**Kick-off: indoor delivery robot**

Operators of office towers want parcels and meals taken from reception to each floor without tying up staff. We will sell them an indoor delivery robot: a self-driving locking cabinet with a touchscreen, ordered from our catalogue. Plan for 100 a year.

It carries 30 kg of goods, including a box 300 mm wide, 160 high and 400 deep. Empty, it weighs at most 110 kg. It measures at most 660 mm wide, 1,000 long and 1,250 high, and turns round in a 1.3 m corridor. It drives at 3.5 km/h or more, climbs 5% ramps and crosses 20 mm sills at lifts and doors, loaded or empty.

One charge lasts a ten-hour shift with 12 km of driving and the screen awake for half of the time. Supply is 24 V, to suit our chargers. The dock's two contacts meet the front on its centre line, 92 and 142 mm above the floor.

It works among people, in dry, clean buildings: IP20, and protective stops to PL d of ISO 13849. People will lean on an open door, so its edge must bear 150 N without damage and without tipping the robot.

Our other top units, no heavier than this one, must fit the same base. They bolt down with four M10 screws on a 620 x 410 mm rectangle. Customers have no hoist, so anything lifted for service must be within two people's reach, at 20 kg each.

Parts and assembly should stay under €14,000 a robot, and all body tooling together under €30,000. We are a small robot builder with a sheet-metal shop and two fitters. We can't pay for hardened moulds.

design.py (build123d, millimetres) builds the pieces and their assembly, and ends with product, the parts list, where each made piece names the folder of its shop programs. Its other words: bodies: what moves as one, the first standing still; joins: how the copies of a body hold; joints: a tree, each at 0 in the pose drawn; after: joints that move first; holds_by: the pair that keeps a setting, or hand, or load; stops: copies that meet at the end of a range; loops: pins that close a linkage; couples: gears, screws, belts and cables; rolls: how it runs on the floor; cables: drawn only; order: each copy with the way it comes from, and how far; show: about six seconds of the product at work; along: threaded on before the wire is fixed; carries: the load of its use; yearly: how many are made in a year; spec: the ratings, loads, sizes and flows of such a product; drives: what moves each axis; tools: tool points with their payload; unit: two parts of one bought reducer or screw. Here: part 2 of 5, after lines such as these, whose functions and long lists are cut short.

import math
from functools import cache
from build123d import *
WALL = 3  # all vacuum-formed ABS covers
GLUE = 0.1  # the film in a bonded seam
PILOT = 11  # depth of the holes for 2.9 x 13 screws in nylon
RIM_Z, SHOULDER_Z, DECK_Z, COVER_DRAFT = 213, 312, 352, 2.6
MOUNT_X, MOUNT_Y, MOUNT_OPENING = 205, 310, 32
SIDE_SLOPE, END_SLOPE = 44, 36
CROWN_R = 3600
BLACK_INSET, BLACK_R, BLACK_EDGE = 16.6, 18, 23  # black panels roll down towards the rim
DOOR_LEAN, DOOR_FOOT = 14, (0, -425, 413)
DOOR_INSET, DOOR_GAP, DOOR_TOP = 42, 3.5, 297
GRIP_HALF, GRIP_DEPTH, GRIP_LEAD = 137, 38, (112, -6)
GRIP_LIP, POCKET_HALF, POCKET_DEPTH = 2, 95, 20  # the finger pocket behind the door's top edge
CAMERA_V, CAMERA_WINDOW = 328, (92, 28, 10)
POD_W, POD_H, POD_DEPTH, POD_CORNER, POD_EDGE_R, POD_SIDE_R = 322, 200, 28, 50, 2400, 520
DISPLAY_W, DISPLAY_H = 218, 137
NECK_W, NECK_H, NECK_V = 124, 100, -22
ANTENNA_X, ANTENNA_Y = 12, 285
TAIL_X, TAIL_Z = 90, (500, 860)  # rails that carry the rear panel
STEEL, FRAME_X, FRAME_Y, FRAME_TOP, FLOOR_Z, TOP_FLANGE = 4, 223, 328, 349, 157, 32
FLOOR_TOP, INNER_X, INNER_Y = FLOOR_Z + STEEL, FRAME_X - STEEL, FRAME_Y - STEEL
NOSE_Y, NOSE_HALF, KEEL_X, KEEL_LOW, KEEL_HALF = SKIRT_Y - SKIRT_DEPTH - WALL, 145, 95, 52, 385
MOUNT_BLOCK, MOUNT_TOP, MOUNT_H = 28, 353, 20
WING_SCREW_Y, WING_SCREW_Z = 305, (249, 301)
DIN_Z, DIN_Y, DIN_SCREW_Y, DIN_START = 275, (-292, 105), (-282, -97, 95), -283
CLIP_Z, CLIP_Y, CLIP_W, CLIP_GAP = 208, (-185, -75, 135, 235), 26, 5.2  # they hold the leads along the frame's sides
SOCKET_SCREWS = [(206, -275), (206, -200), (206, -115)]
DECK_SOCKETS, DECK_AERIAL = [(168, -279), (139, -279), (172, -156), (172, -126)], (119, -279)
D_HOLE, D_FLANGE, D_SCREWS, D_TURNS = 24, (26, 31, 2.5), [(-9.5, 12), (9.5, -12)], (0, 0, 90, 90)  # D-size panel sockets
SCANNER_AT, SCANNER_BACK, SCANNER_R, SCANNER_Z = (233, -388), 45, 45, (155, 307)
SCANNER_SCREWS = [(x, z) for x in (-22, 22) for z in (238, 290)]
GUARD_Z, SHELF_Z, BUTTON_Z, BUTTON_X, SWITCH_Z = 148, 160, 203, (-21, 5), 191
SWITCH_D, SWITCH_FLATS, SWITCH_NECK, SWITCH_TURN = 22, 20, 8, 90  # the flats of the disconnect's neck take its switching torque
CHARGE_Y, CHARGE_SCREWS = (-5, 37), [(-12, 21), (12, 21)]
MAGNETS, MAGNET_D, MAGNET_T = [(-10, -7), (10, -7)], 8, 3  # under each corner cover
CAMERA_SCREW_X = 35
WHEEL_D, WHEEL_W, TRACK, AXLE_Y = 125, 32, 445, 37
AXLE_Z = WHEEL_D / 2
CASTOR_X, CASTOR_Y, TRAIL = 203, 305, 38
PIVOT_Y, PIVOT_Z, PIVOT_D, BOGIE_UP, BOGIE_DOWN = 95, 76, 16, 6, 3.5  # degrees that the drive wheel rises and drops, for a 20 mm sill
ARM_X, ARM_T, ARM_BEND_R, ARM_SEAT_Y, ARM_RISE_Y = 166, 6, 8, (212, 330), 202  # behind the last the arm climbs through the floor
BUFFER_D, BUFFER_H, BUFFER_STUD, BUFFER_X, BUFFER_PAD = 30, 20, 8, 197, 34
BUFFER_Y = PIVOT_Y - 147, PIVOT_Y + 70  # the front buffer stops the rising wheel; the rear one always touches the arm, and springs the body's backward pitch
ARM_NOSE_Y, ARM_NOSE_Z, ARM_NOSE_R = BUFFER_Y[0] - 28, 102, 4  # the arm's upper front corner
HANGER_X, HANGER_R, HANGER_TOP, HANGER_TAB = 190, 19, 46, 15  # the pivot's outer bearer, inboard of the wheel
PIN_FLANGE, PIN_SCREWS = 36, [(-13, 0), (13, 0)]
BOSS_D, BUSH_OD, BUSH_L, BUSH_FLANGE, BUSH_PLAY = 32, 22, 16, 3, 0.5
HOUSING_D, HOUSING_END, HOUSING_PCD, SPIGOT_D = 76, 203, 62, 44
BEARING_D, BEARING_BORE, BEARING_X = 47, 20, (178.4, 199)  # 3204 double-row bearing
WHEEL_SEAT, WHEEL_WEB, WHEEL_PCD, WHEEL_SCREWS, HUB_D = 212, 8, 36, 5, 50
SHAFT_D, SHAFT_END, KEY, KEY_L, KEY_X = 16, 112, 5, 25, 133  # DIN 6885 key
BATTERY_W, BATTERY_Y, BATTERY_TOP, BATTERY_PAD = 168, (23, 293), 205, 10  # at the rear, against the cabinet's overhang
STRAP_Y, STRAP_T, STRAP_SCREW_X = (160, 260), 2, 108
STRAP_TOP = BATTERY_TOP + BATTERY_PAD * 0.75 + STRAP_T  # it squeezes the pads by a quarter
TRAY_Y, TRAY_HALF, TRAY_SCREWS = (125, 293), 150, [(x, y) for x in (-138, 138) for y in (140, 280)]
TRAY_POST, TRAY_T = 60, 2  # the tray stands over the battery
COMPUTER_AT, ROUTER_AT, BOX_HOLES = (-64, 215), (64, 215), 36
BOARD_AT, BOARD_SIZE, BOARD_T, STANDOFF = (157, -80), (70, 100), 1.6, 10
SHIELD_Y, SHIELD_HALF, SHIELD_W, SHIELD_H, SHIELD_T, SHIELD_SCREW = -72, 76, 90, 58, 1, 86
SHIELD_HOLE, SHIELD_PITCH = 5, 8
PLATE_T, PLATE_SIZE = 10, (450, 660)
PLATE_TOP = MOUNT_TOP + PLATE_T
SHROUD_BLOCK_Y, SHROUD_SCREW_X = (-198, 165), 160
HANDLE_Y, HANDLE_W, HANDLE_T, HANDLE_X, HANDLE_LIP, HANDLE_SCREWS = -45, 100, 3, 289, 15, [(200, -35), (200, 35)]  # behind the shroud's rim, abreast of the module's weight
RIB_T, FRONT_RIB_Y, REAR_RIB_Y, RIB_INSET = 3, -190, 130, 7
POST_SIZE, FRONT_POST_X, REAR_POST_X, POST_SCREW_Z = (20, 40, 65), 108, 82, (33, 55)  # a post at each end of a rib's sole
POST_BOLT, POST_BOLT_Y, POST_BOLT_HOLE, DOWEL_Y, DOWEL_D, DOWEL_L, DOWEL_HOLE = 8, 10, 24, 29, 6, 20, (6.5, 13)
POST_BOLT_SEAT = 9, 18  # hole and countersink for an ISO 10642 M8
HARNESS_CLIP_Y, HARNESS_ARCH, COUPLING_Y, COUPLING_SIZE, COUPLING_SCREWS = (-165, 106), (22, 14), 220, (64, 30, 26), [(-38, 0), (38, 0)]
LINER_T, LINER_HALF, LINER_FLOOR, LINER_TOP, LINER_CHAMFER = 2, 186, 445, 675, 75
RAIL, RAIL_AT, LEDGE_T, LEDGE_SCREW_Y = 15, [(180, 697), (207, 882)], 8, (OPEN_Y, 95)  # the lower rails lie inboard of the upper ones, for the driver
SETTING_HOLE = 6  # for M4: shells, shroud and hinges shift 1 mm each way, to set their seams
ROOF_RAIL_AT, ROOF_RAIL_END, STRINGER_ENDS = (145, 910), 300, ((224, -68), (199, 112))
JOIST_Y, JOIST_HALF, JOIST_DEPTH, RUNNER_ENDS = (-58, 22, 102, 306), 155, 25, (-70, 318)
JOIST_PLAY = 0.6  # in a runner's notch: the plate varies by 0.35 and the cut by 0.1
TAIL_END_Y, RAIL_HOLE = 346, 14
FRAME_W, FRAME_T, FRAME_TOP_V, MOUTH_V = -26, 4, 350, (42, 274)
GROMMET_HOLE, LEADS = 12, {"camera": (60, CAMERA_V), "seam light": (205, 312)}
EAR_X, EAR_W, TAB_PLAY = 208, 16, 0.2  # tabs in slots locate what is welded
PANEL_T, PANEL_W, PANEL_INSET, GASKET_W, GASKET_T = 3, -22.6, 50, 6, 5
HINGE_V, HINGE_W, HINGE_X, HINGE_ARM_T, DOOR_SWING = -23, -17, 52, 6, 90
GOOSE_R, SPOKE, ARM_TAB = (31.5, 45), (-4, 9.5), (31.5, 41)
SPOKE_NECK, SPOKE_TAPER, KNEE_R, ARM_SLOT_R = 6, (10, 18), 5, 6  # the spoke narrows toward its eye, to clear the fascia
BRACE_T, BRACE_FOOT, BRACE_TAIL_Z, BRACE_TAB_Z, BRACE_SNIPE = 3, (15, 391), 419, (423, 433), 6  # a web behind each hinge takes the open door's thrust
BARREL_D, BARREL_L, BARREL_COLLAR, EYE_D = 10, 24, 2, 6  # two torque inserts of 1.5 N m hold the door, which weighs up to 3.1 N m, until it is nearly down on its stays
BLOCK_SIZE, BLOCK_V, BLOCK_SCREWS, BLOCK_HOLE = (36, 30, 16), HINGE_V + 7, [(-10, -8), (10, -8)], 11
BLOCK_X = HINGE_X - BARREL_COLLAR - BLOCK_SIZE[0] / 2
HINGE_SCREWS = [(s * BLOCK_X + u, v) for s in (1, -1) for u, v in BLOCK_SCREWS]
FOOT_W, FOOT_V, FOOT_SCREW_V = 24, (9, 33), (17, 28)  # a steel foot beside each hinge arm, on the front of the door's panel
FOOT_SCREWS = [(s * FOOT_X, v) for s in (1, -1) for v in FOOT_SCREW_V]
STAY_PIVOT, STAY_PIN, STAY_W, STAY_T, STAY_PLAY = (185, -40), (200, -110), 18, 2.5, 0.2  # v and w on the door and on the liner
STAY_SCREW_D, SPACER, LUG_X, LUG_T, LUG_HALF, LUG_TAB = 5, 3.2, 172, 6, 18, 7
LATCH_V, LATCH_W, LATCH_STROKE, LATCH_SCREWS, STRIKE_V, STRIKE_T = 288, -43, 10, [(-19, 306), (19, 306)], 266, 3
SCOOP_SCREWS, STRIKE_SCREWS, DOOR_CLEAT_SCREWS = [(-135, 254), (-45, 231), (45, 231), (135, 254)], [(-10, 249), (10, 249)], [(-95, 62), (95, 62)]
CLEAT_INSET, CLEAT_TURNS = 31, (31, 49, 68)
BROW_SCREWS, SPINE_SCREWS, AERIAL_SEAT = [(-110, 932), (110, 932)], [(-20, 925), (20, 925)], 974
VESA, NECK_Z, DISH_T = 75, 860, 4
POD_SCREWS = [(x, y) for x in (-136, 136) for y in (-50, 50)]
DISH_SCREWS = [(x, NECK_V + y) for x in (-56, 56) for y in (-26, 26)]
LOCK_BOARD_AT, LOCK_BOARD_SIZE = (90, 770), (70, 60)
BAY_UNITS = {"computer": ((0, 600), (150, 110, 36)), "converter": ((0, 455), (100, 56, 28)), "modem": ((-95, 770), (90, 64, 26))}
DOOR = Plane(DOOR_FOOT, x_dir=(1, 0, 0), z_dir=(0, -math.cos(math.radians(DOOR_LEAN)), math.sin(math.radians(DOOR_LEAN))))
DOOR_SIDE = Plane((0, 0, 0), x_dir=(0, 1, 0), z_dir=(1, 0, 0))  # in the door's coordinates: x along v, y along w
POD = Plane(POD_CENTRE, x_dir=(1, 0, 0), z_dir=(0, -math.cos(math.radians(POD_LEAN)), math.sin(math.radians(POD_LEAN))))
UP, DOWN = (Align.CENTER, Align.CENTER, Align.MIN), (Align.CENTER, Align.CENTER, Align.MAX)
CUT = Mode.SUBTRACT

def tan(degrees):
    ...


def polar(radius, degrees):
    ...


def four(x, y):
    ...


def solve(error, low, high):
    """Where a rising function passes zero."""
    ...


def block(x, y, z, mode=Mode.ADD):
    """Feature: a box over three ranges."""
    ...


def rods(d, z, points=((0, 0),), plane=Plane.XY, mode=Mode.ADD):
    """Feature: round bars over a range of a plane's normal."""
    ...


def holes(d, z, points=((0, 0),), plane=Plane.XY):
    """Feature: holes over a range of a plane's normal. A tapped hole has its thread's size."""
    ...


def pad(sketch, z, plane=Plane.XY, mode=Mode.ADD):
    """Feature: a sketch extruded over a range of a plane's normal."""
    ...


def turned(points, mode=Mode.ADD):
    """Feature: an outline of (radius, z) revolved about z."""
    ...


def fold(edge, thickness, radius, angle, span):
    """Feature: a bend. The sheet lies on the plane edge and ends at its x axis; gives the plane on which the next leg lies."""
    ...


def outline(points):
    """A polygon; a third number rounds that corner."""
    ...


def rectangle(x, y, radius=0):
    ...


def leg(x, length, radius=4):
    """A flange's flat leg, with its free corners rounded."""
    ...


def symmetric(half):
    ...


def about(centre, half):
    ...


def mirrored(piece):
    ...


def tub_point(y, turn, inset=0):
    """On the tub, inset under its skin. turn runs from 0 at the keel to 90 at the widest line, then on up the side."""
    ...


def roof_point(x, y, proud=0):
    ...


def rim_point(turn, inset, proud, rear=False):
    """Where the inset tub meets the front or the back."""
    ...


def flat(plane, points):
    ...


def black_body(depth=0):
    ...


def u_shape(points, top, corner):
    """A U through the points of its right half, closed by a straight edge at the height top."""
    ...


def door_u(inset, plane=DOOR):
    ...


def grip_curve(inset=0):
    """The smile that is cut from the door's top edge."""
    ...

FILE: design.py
def corner_bracket(hand, low, half, shelf):
    """A plate across a corner of the frame, with a wing on the frame's side and a shelf under it. hand: the side of the wing."""
    back, foot, wing_z = Plane.XZ.offset(-SCANNER_BACK - STEEL), low + 2 * STEEL, (WING_SCREW_Z[0] - 9, WING_SCREW_Z[1] + 9)
    corner_x = SCANNER_BACK + STEEL - (SCANNER_AT[0] - FRAME_X) * math.sqrt(2)
    knee = corner_x - STEEL * tan(22.5)
    reach = (-SCANNER_AT[1] - WING_SCREW_Y) - (corner_x + SCANNER_BACK + STEEL) / math.sqrt(2) - STEEL * tan(22.5)
    with BuildPart() as bracket:
        edge = [(half, foot), (half, wing_z[0] - 16), (knee - 4, wing_z[0]), (knee, wing_z[0]), (knee, wing_z[1]), (-40, wing_z[1], 6), (-40, 222), (-34, 215), (-34, 196), (-half, 182), (-half, foot)]
        pad(outline([(hand * p[0], *p[1:]) for p in edge]), (0, STEEL), back)
        wing = fold(Plane((hand * knee, SCANNER_BACK + STEEL, 0), x_dir=(0, 0, -hand), z_dir=(0, -1, 0)), STEEL, STEEL, -45, sorted(-hand * z for z in wing_z))
        pad(leg(sorted(-hand * z for z in wing_z), reach + 9), (0, STEEL), wing)
        holes(4.5, (0, STEEL), [(-hand * z, reach) for z in WING_SCREW_Z], wing)
        fold(Plane((0, SCANNER_BACK + STEEL, foot), x_dir=(-1, 0, 0), z_dir=(0, -1, 0)), STEEL, STEEL, 90, about(0, half))
        pad(shelf, (low, low + STEEL))
    return bracket.part


def make_scanner_bracket():
    with BuildSketch() as guard:
        Circle(SCANNER_R + 1)
        add(rectangle((-22, 22), (0, SCANNER_BACK - STEEL)))
        add(rectangle((-50, 50), (SCANNER_BACK - 10, 60)) - rectangle((-22, 22), (0, SCANNER_BACK - STEEL)), mode=CUT)
    with BuildPart() as bracket:
        add(corner_bracket(1, GUARD_Z, 22, guard.sketch))
        holes(5.5, (-60, -40), SCANNER_SCREWS, Plane.XZ)
        holes(14, (-60, -40), [(-12, 264)], Plane.XZ)
    return bracket.part


def service_bracket():
    return corner_bracket(-1, SHELF_Z, 22, symmetric([(22, SCANNER_BACK - STEEL), (22, -14, 6)]))


def make_button_bracket():
    with BuildPart() as bracket:
        add(service_bracket())
        holes(19.2, (-60, -40), [(-x, BUTTON_Z) for x in BUTTON_X], Plane.XZ)  # 19 mm push buttons
    return bracket.part


def flatted(d, across_flats):
    with BuildSketch() as section:
        Circle(d / 2)
        Rectangle(across_flats, d + 2, mode=Mode.INTERSECT)
    return section.sketch


def make_switch_bracket():
    with BuildPart() as bracket:
        add(service_bracket())
        pad(Pos(0, SWITCH_Z) * flatted(SWITCH_D + 0.3, SWITCH_FLATS + 0.3), (-60, -40), Plane.XZ, CUT)
        holes(3, (SHELF_Z, SHELF_Z + STEEL), CHARGE_SCREWS)
    return bracket.part


DECK_SEATS = [Plane(Pos(x, y, FRAME_TOP - STEEL) * Rot(0, 0, turn)) for (x, y), turn in zip(DECK_SOCKETS, D_TURNS)]


def make_socket_plate():
    z = (FRAME_TOP - 2 * STEEL, FRAME_TOP - STEEL)
    with BuildPart() as plate:
        pad(outline([(108, -295, 4), (187, -295, 2), (187, -288, 3), (214, -288, 4), (214, -104, 4), (150, -104, 6), (150, -258, 10), (108, -258, 6)]), z)
        for seat in DECK_SEATS:
            holes(D_HOLE, (-STEEL, 0), plane=seat)
            holes(3, (-STEEL, 0), D_SCREWS, seat)
        holes(6.5, z, [DECK_AERIAL])
        holes(3, z, SOCKET_SCREWS)
    return plate.part


def make_din_rail():
    """35 x 7.5 top-hat rail, EN 60715, along y with its back on x = 0."""
    with BuildPart() as rail:
        hat = [(0, 13.5), (-6.5, 13.5), (-6.5, 17.5), (-7.5, 17.5), (-7.5, 12.5), (-1, 12.5)]
        pad(outline([*hat, *[(x, -z) for x, z in hat[::-1]]]), [-y for y in DIN_Y], Plane.XZ)
        holes(4.5, (-1, 0), [(y, 0) for y in DIN_SCREW_Y], Plane.YZ)
    return rail.part


def hat_section(half, width, height, thickness, foot, corner):
    """A bent hat along x, standing on z = 0."""
    r = thickness
    with BuildPart() as hat:
        pad(rectangle(about(0, width / 2), about(0, half - 2 * r)), (height - r, height))
        for s in (1, -1):
            wall = fold(Plane((0, s * (half - 2 * r), height - r), x_dir=(s, 0, 0), z_dir=(0, 0, 1)), thickness, r, -90, about(0, width / 2))
            pad(rectangle(about(0, width / 2), (0, height - 4 * r)), (0, thickness), wall)
            sole = fold(Plane(wall.location * Pos(0, height - 4 * r)), thickness, r, 90, about(0, width / 2))
            pad(leg(about(0, width / 2), foot, corner) if corner else rectangle(about(0, width / 2), (0, foot)), (0, thickness), sole)
    return hat.part


def make_battery_strap():
    """Its x runs along the robot."""
    half = (STRAP_Y[1] - STRAP_Y[0]) / 2
    with BuildPart() as strap:
        add(hat_section(BATTERY_W / 2 + 10, 2 * half, STRAP_TOP - FLOOR_TOP, STRAP_T, 22, 4))
        holes(4.5, (0, STRAP_T), four(half - 15, STRAP_SCREW_X))
    return strap.part


def make_battery_pad():
    with BuildPart() as foam:
        pad(rectangle((-15, 15), about(0, (STRAP_Y[1] - STRAP_Y[0]) / 2), 3), (0, BATTERY_PAD))
    return foam.part


def shield_holes():
    """Rows and columns of the three perforated fields."""
    grid = lambda rows, first: [((i - 4.5) * SHIELD_PITCH, first + k * SHIELD_PITCH) for k in range(rows) for i in range(10)]
    return grid(17, -8 * SHIELD_PITCH), grid(5, SHIELD_H / 2 - 2 * SHIELD_PITCH)


def make_shield():
    top, side = shield_holes()
    with BuildPart() as shield:
        add(hat_section(SHIELD_HALF, SHIELD_W, SHIELD_H, SHIELD_T, 16, 0))
        holes(SHIELD_HOLE, (SHIELD_H - 2, SHIELD_H), top)
        holes(SHIELD_HOLE, about(0, SHIELD_HALF), side, Plane.XZ)
        holes(4.5, (0, SHIELD_T), [(-25, s * SHIELD_SCREW) for s in (1, -1)])
    return shield.part


BOX_SCREWS = [(x, y + s * BOX_HOLES) for x, y in (COMPUTER_AT, ROUTER_AT) for s in (1, -1)]


def make_tray():
    with BuildPart() as tray:
        pad(rectangle(about(0, TRAY_HALF), TRAY_Y, 8), (0, TRAY_T))
        holes(4.5, (0, TRAY_T), TRAY_SCREWS)
        holes(3.4, (0, TRAY_T), BOX_SCREWS)
        for x in (-40, -20, 20, 40):
            pad(rectangle(about(x, 4), about(COMPUTER_AT[1], 35), 3), (0, TRAY_T), mode=CUT)  # air from below
    return tray.part


def board(size):
    with BuildPart() as piece:
        pad(rectangle(about(0, size[0] / 2), about(0, size[1] / 2), 2), (0, BOARD_T))
        holes(3.2, (0, BOARD_T), four(size[0] / 2 - 5, size[1] / 2 - 5))
    return piece.part


def make_interface_board():
    return board(BOARD_SIZE)


def make_lock_board():
    return board(LOCK_BOARD_SIZE)


# ---------------------------------------------------------------- bogies; round pieces have their z along the robot's x

HOUSING_SCREWS = [polar(HOUSING_PCD / 2, 45 + 90 * k) for k in range(4)]
HUB_SCREWS = [polar(WHEEL_PCD / 2, 90 + 360 / WHEEL_SCREWS * k) for k in range(WHEEL_SCREWS)]
BOSS_X = KEEL_X + BUSH_PLAY + BUSH_FLANGE, HANGER_X - BUSH_PLAY - BUSH_FLANGE
ARM_FACE, PIN_SEAT = ARM_X + ARM_T, HANGER_X + ARM_T


def arm_flange(y, top, width, tip, corner, swing=0):
    """Feature: an ear on the arm's top edge, bent out as far as x = tip. It lies level about y, at the height top, once the drive wheel has risen by swing."""
    span, turn = about(0, width / 2), Pos(0, PIVOT_Y, PIVOT_Z) * Rot(swing, 0, 0) * Pos(0, -PIVOT_Y, -PIVOT_Z)
    knee = Plane(turn * Plane((ARM_X, y, top - ARM_T - ARM_BEND_R), x_dir=(0, 1, 0), z_dir=(1, 0, 0)).location)
    pad(rectangle(span, (-12, 0)), (0, ARM_T), knee)
    pad(leg(span, tip - ARM_FACE - ARM_BEND_R, corner), (0, ARM_T), fold(knee, ARM_T, ARM_BEND_R, 90, span))


@cache
def make_left_bogie_arm():
    web, (front, back), nose, low = Plane.YZ.offset(ARM_X), ARM_SEAT_Y, ARM_NOSE_Y, AXLE_Z - 40
    near, far = about(BUFFER_Y[1], BUFFER_PAD / 2 + ARM_T)
    with BuildPart() as arm:
        pad(outline([(nose, ARM_NOSE_Z, ARM_NOSE_R), (nose, 78, 10), (AXLE_Y - 20, low, 30), (PIVOT_Y + 10, low, 12), (PIVOT_Y + 10, 48, 6), (198, 72, 30), (222, 108, 60), (258, 134, 40), (back, 134, 3),
                     (back, 146), (front, 146), (far, 120, 6), (near, 120, 4), (PIVOT_Y - 20, 108, 30), (AXLE_Y - 20, ARM_NOSE_Z, 30)]), (0, ARM_T), web)
        arm_flange((front + back) / 2, FLOOR_Z + ARM_T, back - front, CASTOR_X + 21, 16)
        for y, swing in zip(BUFFER_Y, (BOGIE_UP, 0)):
            arm_flange(y, FLOOR_Z - BUFFER_H, BUFFER_PAD, BUFFER_X + BUFFER_PAD / 2, 8, swing)
        holes(12.5, (FLOOR_Z, FLOOR_Z + ARM_T), [(CASTOR_X, CASTOR_Y)])
        holes(BOSS_D + 0.2, (0, ARM_T), [(PIVOT_Y, PIVOT_Z)], web)
        holes(SPIGOT_D + 0.2, (0, ARM_T), [(AXLE_Y, AXLE_Z)], web)
        holes(6.6, (0, ARM_T), [(AXLE_Y + y, AXLE_Z + z) for y, z in HOUSING_SCREWS], web)
    return arm.part


def make_right_bogie_arm():
    return mirrored(make_left_bogie_arm())


def make_pivot_boss():
    (a, b), r, bore = BOSS_X, BOSS_D / 2, BUSH_OD / 2
    with BuildPart() as boss:
        turned([(bore + 0.5, a), (r - 0.5, a), (r, a + 0.5), (r, b - 0.5), (r - 0.5, b), (bore + 0.5, b), (bore, b - 0.5), (bore, a + 0.5)])
    return boss.part


PIN_R, PIN_END = PIVOT_D / 2 - 0.02, KEEL_X - STEEL - 3


def make_pivot_pin():
    with BuildPart() as pin:
        turned([(0, PIN_END), (PIN_R - 0.8, PIN_END), (PIN_R, PIN_END + 0.8), (PIN_R, PIN_SEAT), (PIN_FLANGE / 2, PIN_SEAT), (PIN_FLANGE / 2, PIN_SEAT + STEEL), (0, PIN_SEAT + STEEL)])
        holes(4.5, (PIN_SEAT, PIN_SEAT + STEEL), PIN_SCREWS)
    return pin.part


SEAT_R = BEARING_D / 2 - 0.01  # N7
HOUSING_GROOVE, HOUSING_LIP, COUNTERBORE_X = (24.75, BEARING_X[1] + 1.85), 18, HOUSING_END - 7  # groove for a DIN 472 47 x 1.75 circlip


def make_bearing_housing():
    r, seat, spigot, tip = HOUSING_D / 2, SEAT_R, SPIGOT_D / 2, ARM_X + 1
    with BuildPart() as housing:
        turned([(HOUSING_LIP, tip), (spigot - 0.5, tip), (spigot, tip + 0.5), (spigot, ARM_FACE), (r, ARM_FACE), (r, HOUSING_END - 0.5), (r - 0.5, HOUSING_END), (seat + 0.5, HOUSING_END),
                (seat, HOUSING_END - 0.5), (seat, HOUSING_GROOVE[1]), HOUSING_GROOVE, (HOUSING_GROOVE[0], BEARING_X[1]), (seat, BEARING_X[1]), (seat, BEARING_X[0]), (HOUSING_LIP, BEARING_X[0])])
        holes(6.6, (ARM_FACE, HOUSING_END), HOUSING_SCREWS)
        holes(10.5, (COUNTERBORE_X, HOUSING_END), HOUSING_SCREWS)
    return housing.part


AXLE_GROOVE = 9.5, BEARING_X[0] - 1.3, BEARING_X[0]  # for a DIN 471 20 x 1.2 circlip
AXLE_PROFILE = [(SHAFT_D / 2 - 1, SHAFT_END), (SHAFT_D / 2 - 0.01, SHAFT_END + 1), (SHAFT_D / 2 - 0.01, ARM_FACE + 1), (BEARING_BORE / 2 - 1, ARM_FACE + 1), (BEARING_BORE / 2 + 0.005, ARM_FACE + 2),
                (BEARING_BORE / 2 + 0.005, BEARING_X[1]), (13, BEARING_X[1]), (13, WHEEL_SEAT - 8), (HUB_D / 2, WHEEL_SEAT - 8)]
PILOT_PROFILE = [(HUB_D / 2, WHEEL_SEAT), (9.98, WHEEL_SEAT), (9.98, WHEEL_SEAT + 6), (9, WHEEL_SEAT + 7)]


KEYWAY, KEY_DEPTH = Plane((0, 0, KEY_X), x_dir=(-1, 0, 0), z_dir=(0, 1, 0)), 3


def key_slot(rotation=0):
    with BuildSketch() as slot:
        SlotOverall(KEY_L + 0.1, KEY - 0.02, rotation=rotation)  # P9: it grips the key
    return slot.sketch


def make_wheel_axle():
    with BuildPart() as axle:
        turned([(0, SHAFT_END), *AXLE_PROFILE, *PILOT_PROFILE, (0, PILOT_PROFILE[-1][1])])
        turned([AXLE_GROOVE[:2], (12, AXLE_GROOVE[1]), (12, AXLE_GROOVE[2]), AXLE_GROOVE[::2]], CUT)
        pad(key_slot(90), (SHAFT_D / 2 - KEY_DEPTH, SHAFT_D / 2), KEYWAY, CUT)
        holes(5, (WHEEL_SEAT - 8, WHEEL_SEAT), HUB_SCREWS)
    return axle.part


def make_wheel_ring():
    with BuildPart() as ring:
        Cylinder(HUB_D / 2 + 2, STEEL, align=UP)
        holes(20, (0, STEEL))
        holes(5.5, (0, STEEL), HUB_SCREWS)
    return ring.part


# ---------------------------------------------------------------- cabinet carcass

POSTS = [Pos(s * x, y, PLATE_TOP) * Rot(0, 0, turn) for x, y, turn in ((FRONT_POST_X, FRONT_RIB_Y + RIB_T, 0), (REAR_POST_X, REAR_RIB_Y, 180)) for s in (1, -1)]
POST_BOLTS, DOWELS = ([tuple((post * Pos(0, y)).position)[:2] for post in posts] for y, posts in ((POST_BOLT_Y, POSTS), (DOWEL_Y, POSTS[:2])))
ROOF_RAIL_ENDS = [(s * ROOF_RAIL_AT[0], ROOF_RAIL_AT[1]) for s in (1, -1)]
HANDLE_FIXINGS = [(s * x, HANDLE_Y + y) for s in (1, -1) for x, y in HANDLE_SCREWS]
SHROUD_SCREWS = [(s * SHROUD_SCREW_X, y) for y in SHROUD_BLOCK_Y for s in (1, -1)]
RAIL_ENDS = [(s * x, z) for x, z in RAIL_AT for s in (1, -1)]
TAIL_ENDS = [(s * TAIL_X, z) for z in TAIL_Z for s in (1, -1)]
NECK_SCREWS = [(x, NECK_Z + z) for x, z in four(VESA / 2, VESA / 2)]
BAY_SCREWS = [(x + s * (w / 2 + 6), z) for (x, z), (w, _, _) in BAY_UNITS.values() for s in (1, -1)]
LOCK_BOARD_SCREWS = [(LOCK_BOARD_AT[0] + x, LOCK_BOARD_AT[1] + z) for x, z in four(LOCK_BOARD_SIZE[0] / 2 - 5, LOCK_BOARD_SIZE[1] / 2 - 5)]


def across(y):
    """The upright plane at y; its normal points forward."""
    return Plane.XZ.offset(-y)


def make_adapter_plate():
    """Laden, it sags 0.5 at 33 MPa, and 150 N at the cabinet's top roll it by 0.1 degrees."""
    z = (MOUNT_TOP, PLATE_TOP)
    with BuildPart() as plate:
        pad(rectangle(about(0, PLATE_SIZE[0] / 2), about(0, PLATE_SIZE[1] / 2), 14), z)
        holes(11, z, four(MOUNT_X, MOUNT_Y))
        pad(rectangle((-130, 186), (-298, -232), 14), z, mode=CUT)  # these two hold the deck plugs and their leads' slack
        pad(outline([(188, -172, 12), (188, -108, 12), (160, -95, 20), (160, 86, 30), (-160, 86, 30), (-160, -143, 30), (130, -143, 20), (152, -172, 12)]), z, mode=CUT)
        pad(symmetric([(55, 245, 12), (55, 185, 20), (165, 185, 30), (165, 305, 20)]), z, mode=CUT)
        with Locations(*[Pos(x, y, MOUNT_TOP) * Rot(180, 0, 0) for x, y in POST_BOLTS]):
            CounterSinkHole(POST_BOLT_SEAT[0] / 2, POST_BOLT_SEAT[1] / 2, PLATE_T, counter_sink_angle=90)
        holes(5, z, HANDLE_FIXINGS)
        holes(4, z, SHROUD_SCREWS + [(x, COUPLING_Y + y) for x, y in COUPLING_SCREWS])
        holes(DOWEL_D, z, DOWELS)
    return plate.part


def make_lifting_handle():
    """Drawn on the left. It reaches down between the top cover and the shroud, and the fingers take its lip from the scanners' gap."""
    t, span, edge = HANDLE_T, about(0, HANDLE_W / 2), PLATE_SIZE[0] / 2 + 1
    run, drop = polar(1, SIDE_SLOPE)
    with BuildPart() as handle:
        pad(leg(span, 42), (0, t), Plane((edge, 0, PLATE_TOP), x_dir=(0, 1, 0), z_dir=(0, 0, 1)))
        slope = fold(Plane((edge, 0, PLATE_TOP), x_dir=(0, -1, 0), z_dir=(0, 0, 1)), t, t, -SIDE_SLOPE, span)
        length = (HANDLE_X - edge - 2 * t) / run
        pad(rectangle(span, (0, length)), (0, t), slope)
        wall = fold(Plane(slope.location * Pos(0, length)), t, t, SIDE_SLOPE - 90, span)
        height = PLATE_TOP - length * drop - 3 * t - RIM_Z - 1
        pad(rectangle(span, (0, height)), (0, t), wall)
        pad(leg(span, HANDLE_LIP - 2 * t), (0, t), fold(Plane(wall.location * Pos(0, height)), t, t, -90, span))
        holes(5.5, (PLATE_TOP, PLATE_TOP + t), HANDLE_SCREWS)
    return handle.part


def post_screws(x):
    return [(s * x, PLATE_TOP + z) for s in (1, -1) for z in POST_SCREW_Z]


def rib(y, top, top_half, post_x):
    """A bulkhead that follows the tub and stands on the adapter plate, over the whole width of the belly's opening."""
    side, sole = flat(Plane.XZ, [tub_point(y + RIB_T, turn, RIB_INSET) for turn in (*range(32, 97, 8), 100)]), post_x + POST_SIZE[0] / 2
    with BuildSketch() as sketch:
        with BuildLine():
            Spline(side)
            Polyline(side[-1], (top_half, top), (0, top), (0, PLATE_TOP), (sole, PLATE_TOP), (sole, PLATE_TOP + 9), side[0])
        make_face()
        mirror(about=Plane.YZ)
    with BuildPart() as piece:
        pad(sketch.sketch, (-RIB_T, 0), across(y))
        holes(5.5, (-RIB_T, 0), RAIL_ENDS + post_screws(post_x), across(y))
        pad(rectangle(about(0, HARNESS_ARCH[0]), about(PLATE_TOP, HARNESS_ARCH[1]), 8), (-RIB_T, 0), across(y), CUT)
        pad(rectangle((-30, 30), (392, 416), 10), (-RIB_T, 0), across(y), CUT)  # air passes under the liner
    return piece.part


def liner_section(grow, low=LINER_FLOOR, high=LINER_TOP, radius=0):
    half, slant, corner = LINER_HALF + grow, grow * tan(22.5), (radius,) * bool(radius)
    return symmetric([(LINER_HALF - LINER_CHAMFER + slant, low - grow, *corner), (half, low + LINER_CHAMFER - slant, *corner), (half, high + grow, *corner)])


def brace_slot(s, span):
    """For a tab of a hinge brace."""
    return rectangle(about(s * BLOCK_X, (BRACE_T + TAB_PLAY) / 2), (span[0] - TAB_PLAY / 2, span[1] + TAB_PLAY / 2))


def make_front_rib():
    wall, z = across(FRONT_RIB_Y), (-RIB_T, 0)
    with BuildPart() as piece:
        add(rib(FRONT_RIB_Y, 941, 190, FRONT_POST_X))
        pad(liner_section(LINER_T + 0.8) & rectangle((-200, 200), (LINER_FLOOR - LINER_T - 0.04, 700)), z, wall, CUT)  # the liner lies on its sill
        pad(rectangle((-175, 175), (705, 785), 20), z, wall, CUT)
        for s in (1, -1):
            pad(brace_slot(s, BRACE_TAB_Z), z, wall, CUT)
        holes(4.5, z, NECK_SCREWS, wall)  # VESA 75
        holes(40, z, [(0, NECK_Z)], wall)
        holes(4.5, z, BROW_SCREWS, wall)
        holes(5.5, z, ROOF_RAIL_ENDS, wall)
    return piece.part


def make_rear_rib():
    wall, z = across(REAR_RIB_Y), (-RIB_T, 0)
    with BuildPart() as piece:
        add(rib(REAR_RIB_Y, 974, 180, REAR_POST_X))
        for x, height in ROOF_RAIL_ENDS:  # the roof's rails lie on these sills
            pad(rectangle(about(x, RAIL / 2 + TAB_PLAY), (height - RAIL / 2 - 0.04, height + RAIL / 2 + 2 * TAB_PLAY)), z, wall, CUT)
        pad(rectangle((-25, 25), (700, 740), 12), z, wall, CUT)
        pad(rectangle((-60, 60), (825, 905), 20), z, wall, CUT)
        holes(5.5, z, TAIL_ENDS, wall)
        holes(4.5, z, SPINE_SCREWS, wall)
        holes(3, z, BAY_SCREWS + LOCK_BOARD_SCREWS, wall)
    return piece.part


def frame_back(z):
    """The y of the door frame's back at a height."""
    point = DOOR.from_local_coords((0, 0, FRAME_W - FRAME_T))
    return point.Y + (z - point.Z) * tan(DOOR_LEAN)


def make_liner():
    """A trough; its front edge leans with the door frame."""
    setback = LINER_T * tan(22.5)
    half, slope = LINER_HALF - LINER_CHAMFER - setback, LINER_CHAMFER * math.sqrt(2) - 2 * setback
    knee = LINER_FLOOR + LINER_CHAMFER + setback
    fronts = [frame_back(z) for z in (LINER_FLOOR + 0.6, knee, LINER_TOP)]
    with BuildPart() as liner:
        pad(rectangle(about(0, half), (fronts[0], REAR_RIB_Y)), (LINER_FLOOR - LINER_T, LINER_FLOOR))
        for s in (1, -1):
            edge = Plane((s * half, 0, LINER_FLOOR - LINER_T), x_dir=(0, -s, 0), z_dir=(0, 0, 1))
            for near, far, length in zip(fronts, fronts[1:], (slope, LINER_TOP - knee)):
                wall = fold(edge, LINER_T, LINER_T, 45, sorted((-s * near, -s * REAR_RIB_Y)))
                pad(outline([(-s * near, 0), (-s * REAR_RIB_Y, 0), (-s * REAR_RIB_Y, length), (-s * far, length)]), (0, LINER_T), wall)
                edge = Plane(wall.location * Pos(0, length))
        for d, point in ((GROMMET_HOLE, STAY_PIVOT), (5, STAY_PIN)):  # the first is for the driver
            holes(d, about(0, LINER_HALF + LINER_T), [point], Plane(DOOR.location * DOOR_SIDE.location))
    return liner.part


def make_liner_roof():
    """Its two ears pass through the door frame."""
    z, bolt, front = (LINER_TOP, LINER_TOP + LINER_T), DOOR.from_local_coords((0, 282, LATCH_W)), frame_back(LINER_TOP + LINER_T)
    half, (near, far), tip = LINER_HALF + LINER_T, about(EAR_X, EAR_W / 2), front - FRAME_T
    with BuildPart() as roof:
        pad(symmetric([(near, front), (near, tip), (far, tip), (far, front), (far + 4, front), (far + 4, front + 14, 4), (half, front + 40, 4), (half, REAR_RIB_Y)]), z)
        pad(rectangle((-8, 8), about(bolt.Y, 8), 2), z, mode=CUT)
    return roof.part


def make_hinge_brace():
    """It runs under the liner from the door frame to the front rib, with a tab in each. It is stitch-welded; its seam on the frame ends above the hinge's screws."""
    (foot, low), (under, over), top, snipe = BRACE_FOOT, BRACE_TAB_Z, LINER_FLOOR - LINER_T, BRACE_SNIPE
    tip, tail = frame_back(over) - FRAME_T, FRONT_RIB_Y + RIB_T
    with BuildPart() as brace:
        pad(outline([(frame_back(low), low), (frame_back(low) + foot, low), (FRONT_RIB_Y, BRACE_TAIL_Z), (FRONT_RIB_Y, top - snipe), (FRONT_RIB_Y - snipe, top),
                     (frame_back(top) + snipe, top), (frame_back(top - snipe), top - snipe)]), about(0, BRACE_T / 2))
        pad(rectangle((tip, tail), (under, over)), about(0, BRACE_T / 2))
    return brace.part


def mouth(grow):
    return liner_section(grow - 2, MOUTH_V[0] - 2, MOUTH_V[1] + 2, 10 + grow)


def cleat_screws():
    return [tuple(flat(DOOR, [rim_point(turn, CLEAT_INSET, 0)])[0])[:2] for turn in CLEAT_TURNS]

def make_door_frame():
    """In the door's coordinates."""
    z = (FRAME_W - FRAME_T, FRAME_W)
    ear = DOOR.to_local_coords(Vector(0, frame_back(LINER_TOP + LINER_T / 2) - FRAME_T / 2, LINER_TOP + LINER_T / 2)).Y
    tab = [DOOR.to_local_coords(Vector(0, frame_back(BRACE_TAB_Z[1]) - depth, height)).Y for depth, height in zip((FRAME_T, 0), BRACE_TAB_Z)]
    with BuildPart() as frame:
        pad(u_shape(door_u(BLACK_EDGE + 1), FRAME_TOP_V, 30), z)
        pad(mouth(0), z, mode=CUT)
        for s in (1, -1):  # the hinge arms swing through, one with the grip light's lead
            pad(rectangle(about(s * (HINGE_X + HINGE_ARM_T / 2 + 1.5), 7), (-40, HINGE_V + GOOSE_R[1] + 4), ARM_SLOT_R), z, mode=CUT)
            pad(brace_slot(s, tab), z, mode=CUT)
            pad(rectangle(about(s * EAR_X, EAR_W / 2 + TAB_PLAY / 2), about(ear, 1.65)), z, mode=CUT)
        holes(3.4, z, [(s * u, v) for u, v in cleat_screws() for s in (1, -1)] + [(s * CAMERA_SCREW_X, CAMERA_V) for s in (1, -1)])
        holes(SETTING_HOLE, z, HINGE_SCREWS)
        holes(3, z, LATCH_SCREWS)
        holes(GROMMET_HOLE, z, LEADS.values())
    return frame.part


def make_gasket():
    with BuildPart() as gasket:
        pad(mouth(GASKET_W) - mouth(0.5), (FRAME_W, FRAME_W + GASKET_T))  # soft open-cell foam: the shut door squeezes it by a third, with 25 N
    return gasket.part


def rail(length, tapped_ends=2):
    with BuildPart() as bar:
        block(about(0, RAIL / 2), (0, length), about(0, RAIL / 2))
        for y in ((0, -RAIL_HOLE), (RAIL_HOLE - length, -length))[:tapped_ends]:
            holes(5, y, plane=Plane.XZ)
    return bar.part


RAIL_L, TAIL_L = REAR_RIB_Y - FRONT_RIB_Y - RIB_T, TAIL_END_Y - REAR_RIB_Y - RIB_T
RAIL_START = FRONT_RIB_Y + RIB_T
RAIL_SCREW_Y, ROOF_RAIL_L = [y - RAIL_START for y in LEDGE_SCREW_Y], ROOF_RAIL_END - RAIL_START


def make_side_rail():
    with BuildPart() as bar:
        add(rail(RAIL_L))
        holes(4, about(0, RAIL / 2), [(0, y) for y in RAIL_SCREW_Y])
    return bar.part


def make_tail_rail():
    return rail(TAIL_L)


def make_foot_post():
    """It stands on the adapter plate and is bolted from below; a rib lies on its face y = 0."""
    width, depth, height = POST_SIZE
    with BuildPart() as post:
        block(about(0, width / 2), (0, depth), (0, height))
        holes(POST_BOLT, (0, POST_BOLT_HOLE), [(0, POST_BOLT_Y)])
        holes(DOWEL_HOLE[0], (0, DOWEL_HOLE[1]), [(0, DOWEL_Y)])
        holes(5, (-RAIL_HOLE, 0), [(0, z) for z in POST_SCREW_Z], Plane.XZ)
    return post.part


def make_roof_rail():
    """It runs from the front rib through the rear one, and carries the roof by a runner's four feet."""
    return rail(ROOF_RAIL_L, 1)


def ledge(x, z):
    """Glued edge on inside a white shell; its origin is above the axis of the rail at x, z."""
    front, back, inset = FRONT_RIB_Y + 10, REAR_RIB_Y - 7, WALL + GLUE
    edge = [(tub_point(y, solve(lambda turn: tub_point(y, turn, inset).Z - z - RAIL / 2, 50, 110), inset).X - x, y) for y in (front, (front + back) / 2, back)]
    with BuildPart() as piece:
        with BuildSketch():
            with BuildLine():
                ThreePointArc(*edge)
                Polyline(edge[-1], (-11, back), (-11, front), edge[0])
            make_face()
        extrude(amount=LEDGE_T / 2, both=True)
        holes(SETTING_HOLE, about(0, LEDGE_T / 2), [(0, y) for y in LEDGE_SCREW_Y])
    return piece.part


def make_shell_ledge():
    return ledge(*RAIL_AT[1])


def make_lower_shell_ledge():
    return ledge(*RAIL_AT[0])


def under_black(plane=Plane.XY):
    """Feature: trims the piece to the inside of the black panels, less a film of glue."""
    add(black_body(WALL + GLUE).moved(plane.location.inverse()), mode=Mode.INTERSECT)


@cache
def make_left_fascia_cleat():
    with BuildPart() as cleat:
        pad(u_shape(door_u(CLEAT_INSET - 5.5), 400, 0) - u_shape(door_u(CLEAT_INSET + 5.5), 410, 0), (FRAME_W, 15))
        block((115, 300), (0, 304), (-40, 20), Mode.INTERSECT)
        under_black(DOOR)
        holes(2.3, (FRAME_W, FRAME_W + PILOT), cleat_screws())
    return cleat.part


def make_right_fascia_cleat():
    return mirrored(make_left_fascia_cleat())


def make_brow_cleat():
    with BuildPart() as cleat:
        block((-150, 150), (FRONT_RIB_Y - 15, FRONT_RIB_Y), (BROW_SCREWS[0][1] - 7, 980))
        under_black()
        holes(3.3, (0, 12), BROW_SCREWS, across(FRONT_RIB_Y))
    return cleat.part


def make_roof_spine():
    """Glued under the roof. It carries the aerials; its screws only hold the roof down."""
    with BuildPart() as spine:
        pad(outline([(REAR_RIB_Y, 977), (215, 977), (ANTENNA_Y - 10, AERIAL_SEAT - 4), (ANTENNA_Y - 10, 1020), (REAR_RIB_Y, 1020)]), (-3, 3), Plane.YZ)
        block((-26, 26), (REAR_RIB_Y - 14, REAR_RIB_Y), (SPINE_SCREWS[0][1] - 7, 1020))
        block((-26, 26), about(ANTENNA_Y, 12), (AERIAL_SEAT - 4, 1020))
        under_black()
        block((-14, 14), (REAR_RIB_Y - 14, REAR_RIB_Y), (0, 965), CUT)
        aerials = [(s * ANTENNA_X, ANTENNA_Y) for s in (1, -1)]
        holes(14, (AERIAL_SEAT, 1020), aerials)
        holes(6.5, (AERIAL_SEAT - 4, AERIAL_SEAT), aerials)
        holes(3.3, (0, 12), SPINE_SCREWS, across(REAR_RIB_Y))
    return spine.part


def joist_seat(y):
    """The plane across the roof and square to it, with its origin on the film of glue."""
    point, way = roof_point(0, y, -WALL - GLUE), roof_point(0, y - 1, -WALL - GLUE) - roof_point(0, y + 1, -WALL - GLUE)
    return Plane(point, x_dir=(1, 0, 0), z_dir=way)


def make_roof_joist():
    """Glued edge on across the roof, it lies in a notch of each runner."""
    drop = JOIST_HALF ** 2 / (2 * CROWN_R)
    with BuildPart() as joist:
        with BuildSketch():
            with BuildLine():
                ThreePointArc((-JOIST_HALF, -drop), (0, 0), (JOIST_HALF, -drop))
                Polyline((JOIST_HALF, -drop), (JOIST_HALF, -JOIST_DEPTH), (-JOIST_HALF, -JOIST_DEPTH), (-JOIST_HALF, -drop))
            make_face()
        extrude(amount=LEDGE_T / 2, both=True)
    return joist.part


def make_roof_runner():
    """Glued edge on along the roof, it steps over the rear rib and stands on a roof rail with four feet."""
    (first, last), sole, (near, far) = RUNNER_ENDS, ROOF_RAIL_AT[1] + RAIL / 2, about(REAR_RIB_Y + RIB_T / 2, 5)
    top = flat(Plane.YZ, [roof_point(ROOF_RAIL_AT[0] + LEDGE_T / 2, first + (last - first) * k / 24, -WALL - GLUE) for k in range(25)])
    with BuildPart() as runner:
        with BuildSketch():
            with BuildLine():
                Spline(top)
                Polyline(top[-1], (last, sole + 25), (ROOF_RAIL_END, sole), (first, sole), top[0])
            make_face()
            for span, height, radius in (((first + 30, near - 35), 45, 12), ((near, far), 60, 3), ((far + 30, ROOF_RAIL_END - 35), 40, 12)):
                add(rectangle(span, (sole - 20, sole + height), radius), mode=CUT)
            for seat in map(joist_seat, JOIST_Y):
                with Locations(Pos(seat.origin.Y, seat.origin.Z) * Rot(0, 0, math.degrees(math.atan2(-seat.y_dir.Y, seat.y_dir.Z)))):
                    Rectangle(LEDGE_T + JOIST_PLAY, 2 * JOIST_DEPTH + GLUE, mode=CUT)
        extrude(amount=LEDGE_T / 2, both=True)
    return runner.part


def stringer_seat(s):
    """The upright plane along an edge of the roof, through the middle of a stringer."""
    start, end = (Vector(s * x, y, 0) for x, y in STRINGER_ENDS)
    return Plane(start, x_dir=end - start, z_dir=(end - start).cross(Vector(0, 0, 1)))


def make_roof_stringer():
    """Glued edge on under the roof's side, it stands on the upper ledge."""
    length, sole = math.dist(*STRINGER_ENDS), RAIL_AT[1][1] + RAIL / 2 + LEDGE_T
    outer = lambda u: stringer_seat(1).from_local_coords((u, 0, LEDGE_T / 2))
    top = [(u, roof_point(outer(u).X, outer(u).Y, -WALL - GLUE).Z) for u in (length * k / 6 for k in range(7))]
    with BuildPart() as stringer:
        with BuildSketch():
            with BuildLine():
                Spline(top)
                Polyline(top[-1], (length, sole + 60), (length - 40, sole), (30, sole), (0, sole + 60), top[0])
            make_face()
            add(rectangle((50, length - 60), (sole - 20, sole + 55), 12), mode=CUT)
        extrude(amount=LEDGE_T / 2, both=True)
    return stringer.part


def tail_cleat(z):
    ends = [(s * TAIL_X, z) for s in (1, -1)]
    with BuildPart() as cleat:
        block(about(0, TAIL_X + 12), (TAIL_END_Y, 390), about(z, 10))
        block(about(0, TAIL_X - 12), (TAIL_END_Y, TAIL_END_Y + 7), about(z, 10), CUT)
        under_black()
        holes(5.5, (-40, 0), ends, across(TAIL_END_Y))
        holes(11, (-40, -6), ends, across(TAIL_END_Y))
    return cleat.part


def make_lower_tail_cleat():
    return tail_cleat(TAIL_Z[0])


def make_upper_tail_cleat():
    return tail_cleat(TAIL_Z[1])


# ---------------------------------------------------------------- door, in its own coordinates

PANEL_FRONT = PANEL_W + PANEL_T
HINGE_SIDE = Plane(DOOR_SIDE.location * Pos(HINGE_V, HINGE_W))


def make_door_panel():
    with BuildPart() as piece:
        pad(u_shape(door_u(PANEL_INSET), DOOR_TOP - 6, 10), (PANEL_W, PANEL_FRONT))
        holes(3.4, (PANEL_W, PANEL_FRONT), SCOOP_SCREWS + DOOR_CLEAT_SCREWS)
        holes(3, (PANEL_W, PANEL_FRONT), STRIKE_SCREWS)
        holes(4.5, (PANEL_W, PANEL_FRONT), FOOT_SCREWS)
        for s in (1, -1):  # slots for the tabs of the hinge arms and the lugs
            pad(rectangle(about(s * (HINGE_X + HINGE_ARM_T / 2), (HINGE_ARM_T + TAB_PLAY) / 2), (0, HINGE_V + ARM_TAB[1] + 0.04)), (PANEL_W, PANEL_FRONT), mode=CUT)
            pad(rectangle(about(s * (LUG_X - LUG_T / 2), (LUG_T + TAB_PLAY) / 2), about(STAY_PIVOT[0], LUG_TAB + TAB_PLAY / 2)), (PANEL_W, PANEL_FRONT), mode=CUT)
    return piece.part


def make_hinge_arm():
    """A gooseneck about the hinge's axis. Its tab slides up the slot in the door's panel; once its foot is screwed on, both eyes are reamed in line."""
    (heel, toe), bow = SPOKE, sum(GOOSE_R) / 2
    with BuildPart() as arm:
        with BuildSketch() as side:
            Circle(GOOSE_R[1])
            Circle(GOOSE_R[0], mode=CUT)
            add(rectangle((heel, 50), (-50, PANEL_W - HINGE_W - TAB_PLAY)), mode=Mode.INTERSECT)
            add(outline([(heel, 0), (heel, -bow), (toe, -bow), (toe, -SPOKE_TAPER[1]), (SPOKE_NECK, -SPOKE_TAPER[0]), (SPOKE_NECK, 0)]))
            fillet(side.vertices().sort_by_distance((toe, -GOOSE_R[0], 0))[0], KNEE_R)
            add(rectangle(ARM_TAB, (PANEL_W - HINGE_W - 1, PANEL_FRONT - HINGE_W + 4)))
            Circle(7)
        extrude(amount=HINGE_ARM_T)
        holes(EYE_D, (0, HINGE_ARM_T))
    return arm.part


def make_hinge_foot():
    """Welded to the side of a hinge arm's tab, and screwed on from the back of the door's panel."""
    z = (PANEL_FRONT, PANEL_FRONT + HINGE_ARM_T)
    with BuildPart() as foot:
        pad(rectangle(about(0, FOOT_W / 2), FOOT_V), z)
        holes(4, z, [(0, v) for v in FOOT_SCREW_V])
    return foot.part


def make_hinge_block():
    """One for each arm, so that the arms' spacing doesn't matter."""
    length, width, height = BLOCK_SIZE
    with BuildPart() as piece:
        block(about(0, length / 2), about(BLOCK_V, width / 2), (FRAME_W, FRAME_W + height))
        holes(BARREL_D, about(0, length / 2), plane=HINGE_SIDE)
        holes(4, (FRAME_W, FRAME_W + BLOCK_HOLE), BLOCK_SCREWS)
    return piece.part


STAY_SHUT = Vector(STAY_PIN) - Vector(STAY_PIVOT)
STAY_OPEN = Vector(STAY_PIN) - Vector(HINGE_V, HINGE_W) - (Vector(STAY_PIVOT) - Vector(HINGE_V, HINGE_W)).rotate(Axis.Z, DOOR_SWING)


def make_door_stay():
    """It turns on the door and slides on a pin in the liner. The slot's end holds the open door."""
    near, far, bore = STAY_SHUT.length - 4, STAY_OPEN.length - STAY_PLAY / 2, STAY_SCREW_D + STAY_PLAY
    with BuildPart() as stay:
        with BuildSketch():
            SlotCenterPoint((far / 2, 0), (far, 0), STAY_W)
            SlotCenterPoint(((near + far) / 2, 0), (far, 0), bore, mode=CUT)
            Circle(bore / 2, mode=CUT)
        extrude(amount=STAY_T)
    return stay.part


def make_stay_lug():
    """Welded by its tab into the door's panel, or flat on the liner's wall."""
    foot = PANEL_W - STAY_PIVOT[1]
    with BuildPart() as lug:
        pad(symmetric([(LUG_TAB, foot + PANEL_T), (LUG_TAB, foot), (LUG_HALF, foot), (LUG_HALF, foot - 6, 4), (7, -8, 6)]), (-LUG_T, 0))
        holes(4, (-LUG_T, 0))
    return lug.part


def make_strike():
    """Shims under it set the gasket's squeeze."""
    t, knee = STRIKE_T, STRIKE_V - STRIKE_T
    with BuildPart() as strike:
        pad(outline([(-17, knee), (-17, 234, 3), (17, 234, 3), (17, knee)]), (PANEL_W - t, PANEL_W))
        tongue = fold(Plane((0, knee, PANEL_W - t), x_dir=(1, 0, 0), z_dir=(0, 0, 1)), t, t, -90, (-17, 17))
        eye = PANEL_W - 2 * t - LATCH_W
        pad(leg((-17, 17), eye + 10), (0, t), tongue)
        pad(rectangle((-6.5, 6.5), (eye - 6.5, eye + 5.2), 0.8), (0, t), tongue, CUT)
        holes(3.4, (PANEL_W - t, PANEL_W), STRIKE_SCREWS)
    return strike.part


def behind_lip(mode):
    """Feature: the room behind the lip of the door's grip."""
    add(black_body(WALL + GRIP_LIP).moved(DOOR.location.inverse()), mode=mode)


def make_grip_scoop():
    floor, low = PANEL_FRONT + 1.6, DOOR_TOP - GRIP_DEPTH - POCKET_DEPTH
    with BuildPart() as scoop:
        pad(rectangle((-152, 152), (low - 15, DOOR_TOP - 1), 5), (PANEL_FRONT, 15))
        under_black(DOOR)
        pad(grip_curve(), (floor, 15), mode=CUT)
        with BuildPart(mode=CUT):  # the fingers hook in here: 16 from front to back
            pad(rectangle(about(0, POCKET_HALF), (low, DOOR_TOP + 20), 15), (floor, 15))
            behind_lip(Mode.INTERSECT)
        holes(2.3, (PANEL_FRONT, PANEL_FRONT + PILOT), SCOOP_SCREWS)
        holes(4, (PANEL_FRONT, PANEL_FRONT + 0.6), STRIKE_SCREWS)
        holes(4, (-DOOR_TOP + 12, 15 - low), [GRIP_LEAD], Plane.XZ)
    return scoop.part


def make_door_cleat():
    with BuildPart() as cleat:
        pad(rectangle((-110, 110), about(DOOR_CLEAT_SCREWS[0][1], 6), 4), (PANEL_FRONT, 15))
        block((-80, 80), (0, 100), (PANEL_FRONT, PANEL_FRONT + 10), CUT)
        under_black(DOOR)
        holes(2.3, (PANEL_FRONT, PANEL_FRONT + PILOT), DOOR_CLEAT_SCREWS)
    return cleat.part


# ---------------------------------------------------------------- screen pod, in its own coordinates

def pod_outline(inset):
    with BuildSketch() as sketch:
        Rectangle(POD_W + 10, POD_H + 10)
        for s in (1, -1):
            with Locations((0, s * (POD_EDGE_R - POD_H / 2))):
                Circle(POD_EDGE_R - inset, mode=Mode.INTERSECT)
            with Locations(Location((s * (POD_SIDE_R - POD_W / 2), 0), 90)):
                Circle(POD_SIDE_R - inset, mode=Mode.INTERSECT)
        fillet(sketch.vertices(), POD_CORNER - inset)
    return sketch.sketch


def make_screen_rim():
    with BuildPart() as rim:
        pad(pod_outline(0), (-10, 1))
        fillet(rim.faces().sort_by(Axis.Z)[-1].edges(), 2.5)
        pad(pod_outline(4.7), (-3, 1), mode=CUT)
        pad(pod_outline(3), (-10, -6), mode=CUT)
        pad(rectangle(about(0, DISPLAY_W / 2 + 9), about(0, DISPLAY_H / 2 + 9), 2), (-10, 1), mode=CUT)
        rods(8, (-18, -6), POD_SCREWS)
        holes(2.3, (-18, PILOT - 18), POD_SCREWS)
    return rim.part


def make_screen_mask():
    with BuildPart() as mask:
        pad(pod_outline(5), (-3, 0))
        pad(rectangle(about(0, DISPLAY_W / 2 + 0.3), about(0, DISPLAY_H / 2 + 0.3), 0.5), (-3, 0), mode=CUT)
    return mask.part


def make_screen_back():
    with BuildPart() as dish:
        loft([Plane.XY.offset(-10) * pod_outline(1), Plane.XY.offset(-POD_DEPTH) * pod_outline(13)], ruled=True)
        loft([Plane.XY.offset(-10) * pod_outline(4), Plane.XY.offset(DISH_T - POD_DEPTH) * pod_outline(13.5)], ruled=True, mode=CUT)
        rods(10, (2 - POD_DEPTH, -18), POD_SCREWS)
        holes(3.4, (-POD_DEPTH, -18), POD_SCREWS + DISH_SCREWS)
        holes(6.5, (-POD_DEPTH, -21), POD_SCREWS)
        holes(50, (-POD_DEPTH, -18), [(0, NECK_V)])
    return dish.part


def make_screen_neck():
    """It reaches from the dish through the fascia to the front rib."""
    rib_face = Plane(POD.location.inverse() * across(FRONT_RIB_Y).location)
    section = lambda inset: rectangle(about(0, NECK_W / 2 - inset), about(NECK_V, NECK_H / 2 - inset), 19 - inset)
    with BuildPart() as neck:
        pad(section(0), (-170, -POD_DEPTH))
        split(bisect_by=rib_face)
        with BuildPart(mode=CUT):
            pad(section(3), (-170, -POD_DEPTH))
            split(bisect_by=rib_face.offset(4))
        rods(11, (2, 14), NECK_SCREWS, rib_face)
        holes(3.3, (0, 13), NECK_SCREWS, rib_face)
        holes(40, (0, 5), [(0, NECK_Z)], rib_face)
        rods(10, (-POD_DEPTH - 14, -POD_DEPTH), DISH_SCREWS)
        holes(2.3, (-POD_DEPTH - PILOT, -POD_DEPTH), DISH_SCREWS)
    return neck.part

# ---------------------------------------------------------------- bought: fasteners and bearings

BUTTON_HEADS = {3: (5.7, 1.65, 2), 4: (7.6, 2.2, 2.5), 5: (9.5, 2.75, 3)}  # ISO 7380: across, high, key
CAP_HEADS = {3: (5.5, 3, 2.5), 4: (7, 4, 3), 5: (8.5, 5, 4), 6: (10, 6, 5), 10: (16, 10, 8)}  # ISO 4762
SHOULDER_SCREWS = {4: (STAY_SCREW_D, 6, 8, 2, 9, 4, 2.5)}  # shoulder across and long, thread, neck, head across and high, key
PAN_HEADS = {2.9: (5.5, 2.4, 1.8), 4.2: (8, 3.5, 2.6)}


def hexagon(across_flats):
    with BuildSketch() as sketch:
        RegularPolygon(across_flats / 2, 6, major_radius=False)
    return sketch.sketch


def make_button_screw(d, length):
    head, height, key = BUTTON_HEADS[d]
    with BuildPart() as screw:
        turned([(0, -length), (d * 0.39, -length), (d / 2, d * 0.12 - length), (d / 2, 0), (head / 2, 0), (head / 2, height * 0.3, height * 0.3), (d * 0.39, height), (0, height)])
        pad(hexagon(key), (height * 0.4, height), mode=CUT)
    return screw.part


def make_flange_screw(length):
    """M4, ISO 7380-2."""
    with BuildPart() as screw:
        add(make_button_screw(4, length))
        rods(9.4, (0, 0.8))
    return screw.part


def make_cap_screw(d, length):
    head, height, key = CAP_HEADS[d]
    with BuildPart() as screw:
        turned([(0, -length), (d * 0.42, -length), (d / 2, d * 0.1 - length), (d / 2, 0), (head / 2, 0), (head / 2, height * 0.9), (head * 0.45, height), (0, height)])
        pad(hexagon(key), (height * 0.45, height), mode=CUT)
    return screw.part


def make_countersunk_screw(d, length):
    with BuildPart() as screw:
        turned([(0, -length), (d * 0.4, -length), (d / 2, d * 0.1 - length), (d / 2, -d * 0.62), (d * 1.12, 0), (0, 0)])
        pad(hexagon(d * 2 / 3), (-d * 0.37, 0), mode=CUT)
    return screw.part


def make_tapping_screw(d, length):
    head, height, key = PAN_HEADS[d]
    with BuildPart() as screw:
        turned([(0, -length), (d * 0.1, -length), (d / 2, d * 0.8 - length), (d / 2, 0), (head / 2, 0), (head / 2, height * 0.58), (head * 0.33, height), (0, height)])
        pad(hexagon(key), (height * 0.45, height), mode=CUT)
    return screw.part


def make_nut(d, across_flats, height, collar=0):
    with BuildPart() as nut:
        pad(hexagon(across_flats), (0, height))
        if collar:
            turned([(0, height), (across_flats * 0.47, height), (across_flats * 0.4, height + collar), (0, height + collar)])
        holes(d, (0, height + collar))
    return nut.part


def make_ring(bore, outside, height):
    """A washer, a round nut or a bearing's ring."""
    with BuildPart() as ring:
        rods(outside, (0, height))
        holes(bore, (0, height))
    return ring.part


def make_dowel():
    r = DOWEL_D / 2
    with BuildPart() as dowel:
        turned([(0, 0), (r - 0.3, 0), (r, 1.2), (r, DOWEL_L - 1.2), (r - 0.3, DOWEL_L), (0, DOWEL_L)])
    return dowel.part


def make_magnet(d):
    with BuildPart() as magnet:
        rods(d, (0, MAGNET_T))
    return magnet.part


def make_shoulder_screw(d):
    shoulder, length, reach, neck, head, height, key = SHOULDER_SCREWS[d]
    with BuildPart() as screw:
        turned([(0, -reach), (d * 0.4, -reach), (d / 2, d * 0.1 - reach), (d / 2, -neck), (d * 0.38, -neck), (d * 0.38, 0), (shoulder / 2, 0), (shoulder / 2, length), (head / 2, length),
                (head / 2, length + height), (0, length + height)])
        pad(hexagon(key), (length + height / 2, length + height), mode=CUT)
    return screw.part


def make_standoff(d, across_flats, length):
    with BuildPart() as standoff:
        pad(hexagon(across_flats).rotate(Axis.Z, 30), (0, length))
        turned([(0, -6), (d * 0.4, -6), (d / 2, d * 0.1 - 6), (d / 2, -d / 4), (d * 0.39, -d / 4), (d * 0.39, 0), (0, 0)])
        holes(d, (length - 2 * d, length))
    return standoff.part


def make_hinge_barrel():
    """A torque insert has its z along the hinge, and the inner face of the hinge arm on z = 0."""
    with BuildPart() as barrel:
        r, end = BARREL_D / 2 + 0.02, -BARREL_COLLAR - BARREL_L  # knurled
        turned([(0, end), (r - 0.5, end), (r, end + 0.5), (r, -BARREL_COLLAR), (6, -BARREL_COLLAR), (6, -0.6), (3.02, -0.6), (3.02, -4), (3.52, -4), (3.52, end + 2), (0, end + 2)])
    return barrel.part


def make_hinge_shaft():
    with BuildPart() as shaft:
        r, end = EYE_D / 2 + 0.02, 2.05 - BARREL_COLLAR - BARREL_L  # knurled
        turned([(0, end), (3.5, end), (3.5, -4.05), (3, -4.05), (3, -0.55), (4.5, -0.55), (4.5, 0), (r, 0), (r, HINGE_ARM_T - 0.5), (r - 0.5, HINGE_ARM_T), (0, HINGE_ARM_T)])
    return shaft.part


def make_cable_tie():
    """Drawn shut round a hinge arm, whose section lies along x, and the lead on its outer face."""
    half, high = (GOOSE_R[1] - GOOSE_R[0]) / 2 + 0.03, HINGE_ARM_T + 2.4
    with BuildPart() as tie:
        pad(rectangle(about(0, half + 0.8), (-0.8, high + 0.8), 0.8) - rectangle(about(0, half), (0, high)), about(0, 1.25), Plane.XZ)
    return tie.part


def make_cable_clip():
    """Its foot sticks on z = 0, and the leads run along y under its arm."""
    half, top = CLIP_W / 2, 1 + CLIP_GAP
    with BuildPart() as clip:
        pad(rectangle(about(0, half + 2), (-10, 10), 2), (0, 1))
        pad(outline([(-half - 1.2, 1), (-half, 1), (-half, top), (half, top), (half, 3.5), (half + 1.2, 3.5), (half + 1.2, top + 1.2, 1), (-half - 1.2, top + 1.2, 1)]), (-4, 4), Plane.XZ)
    return clip.part
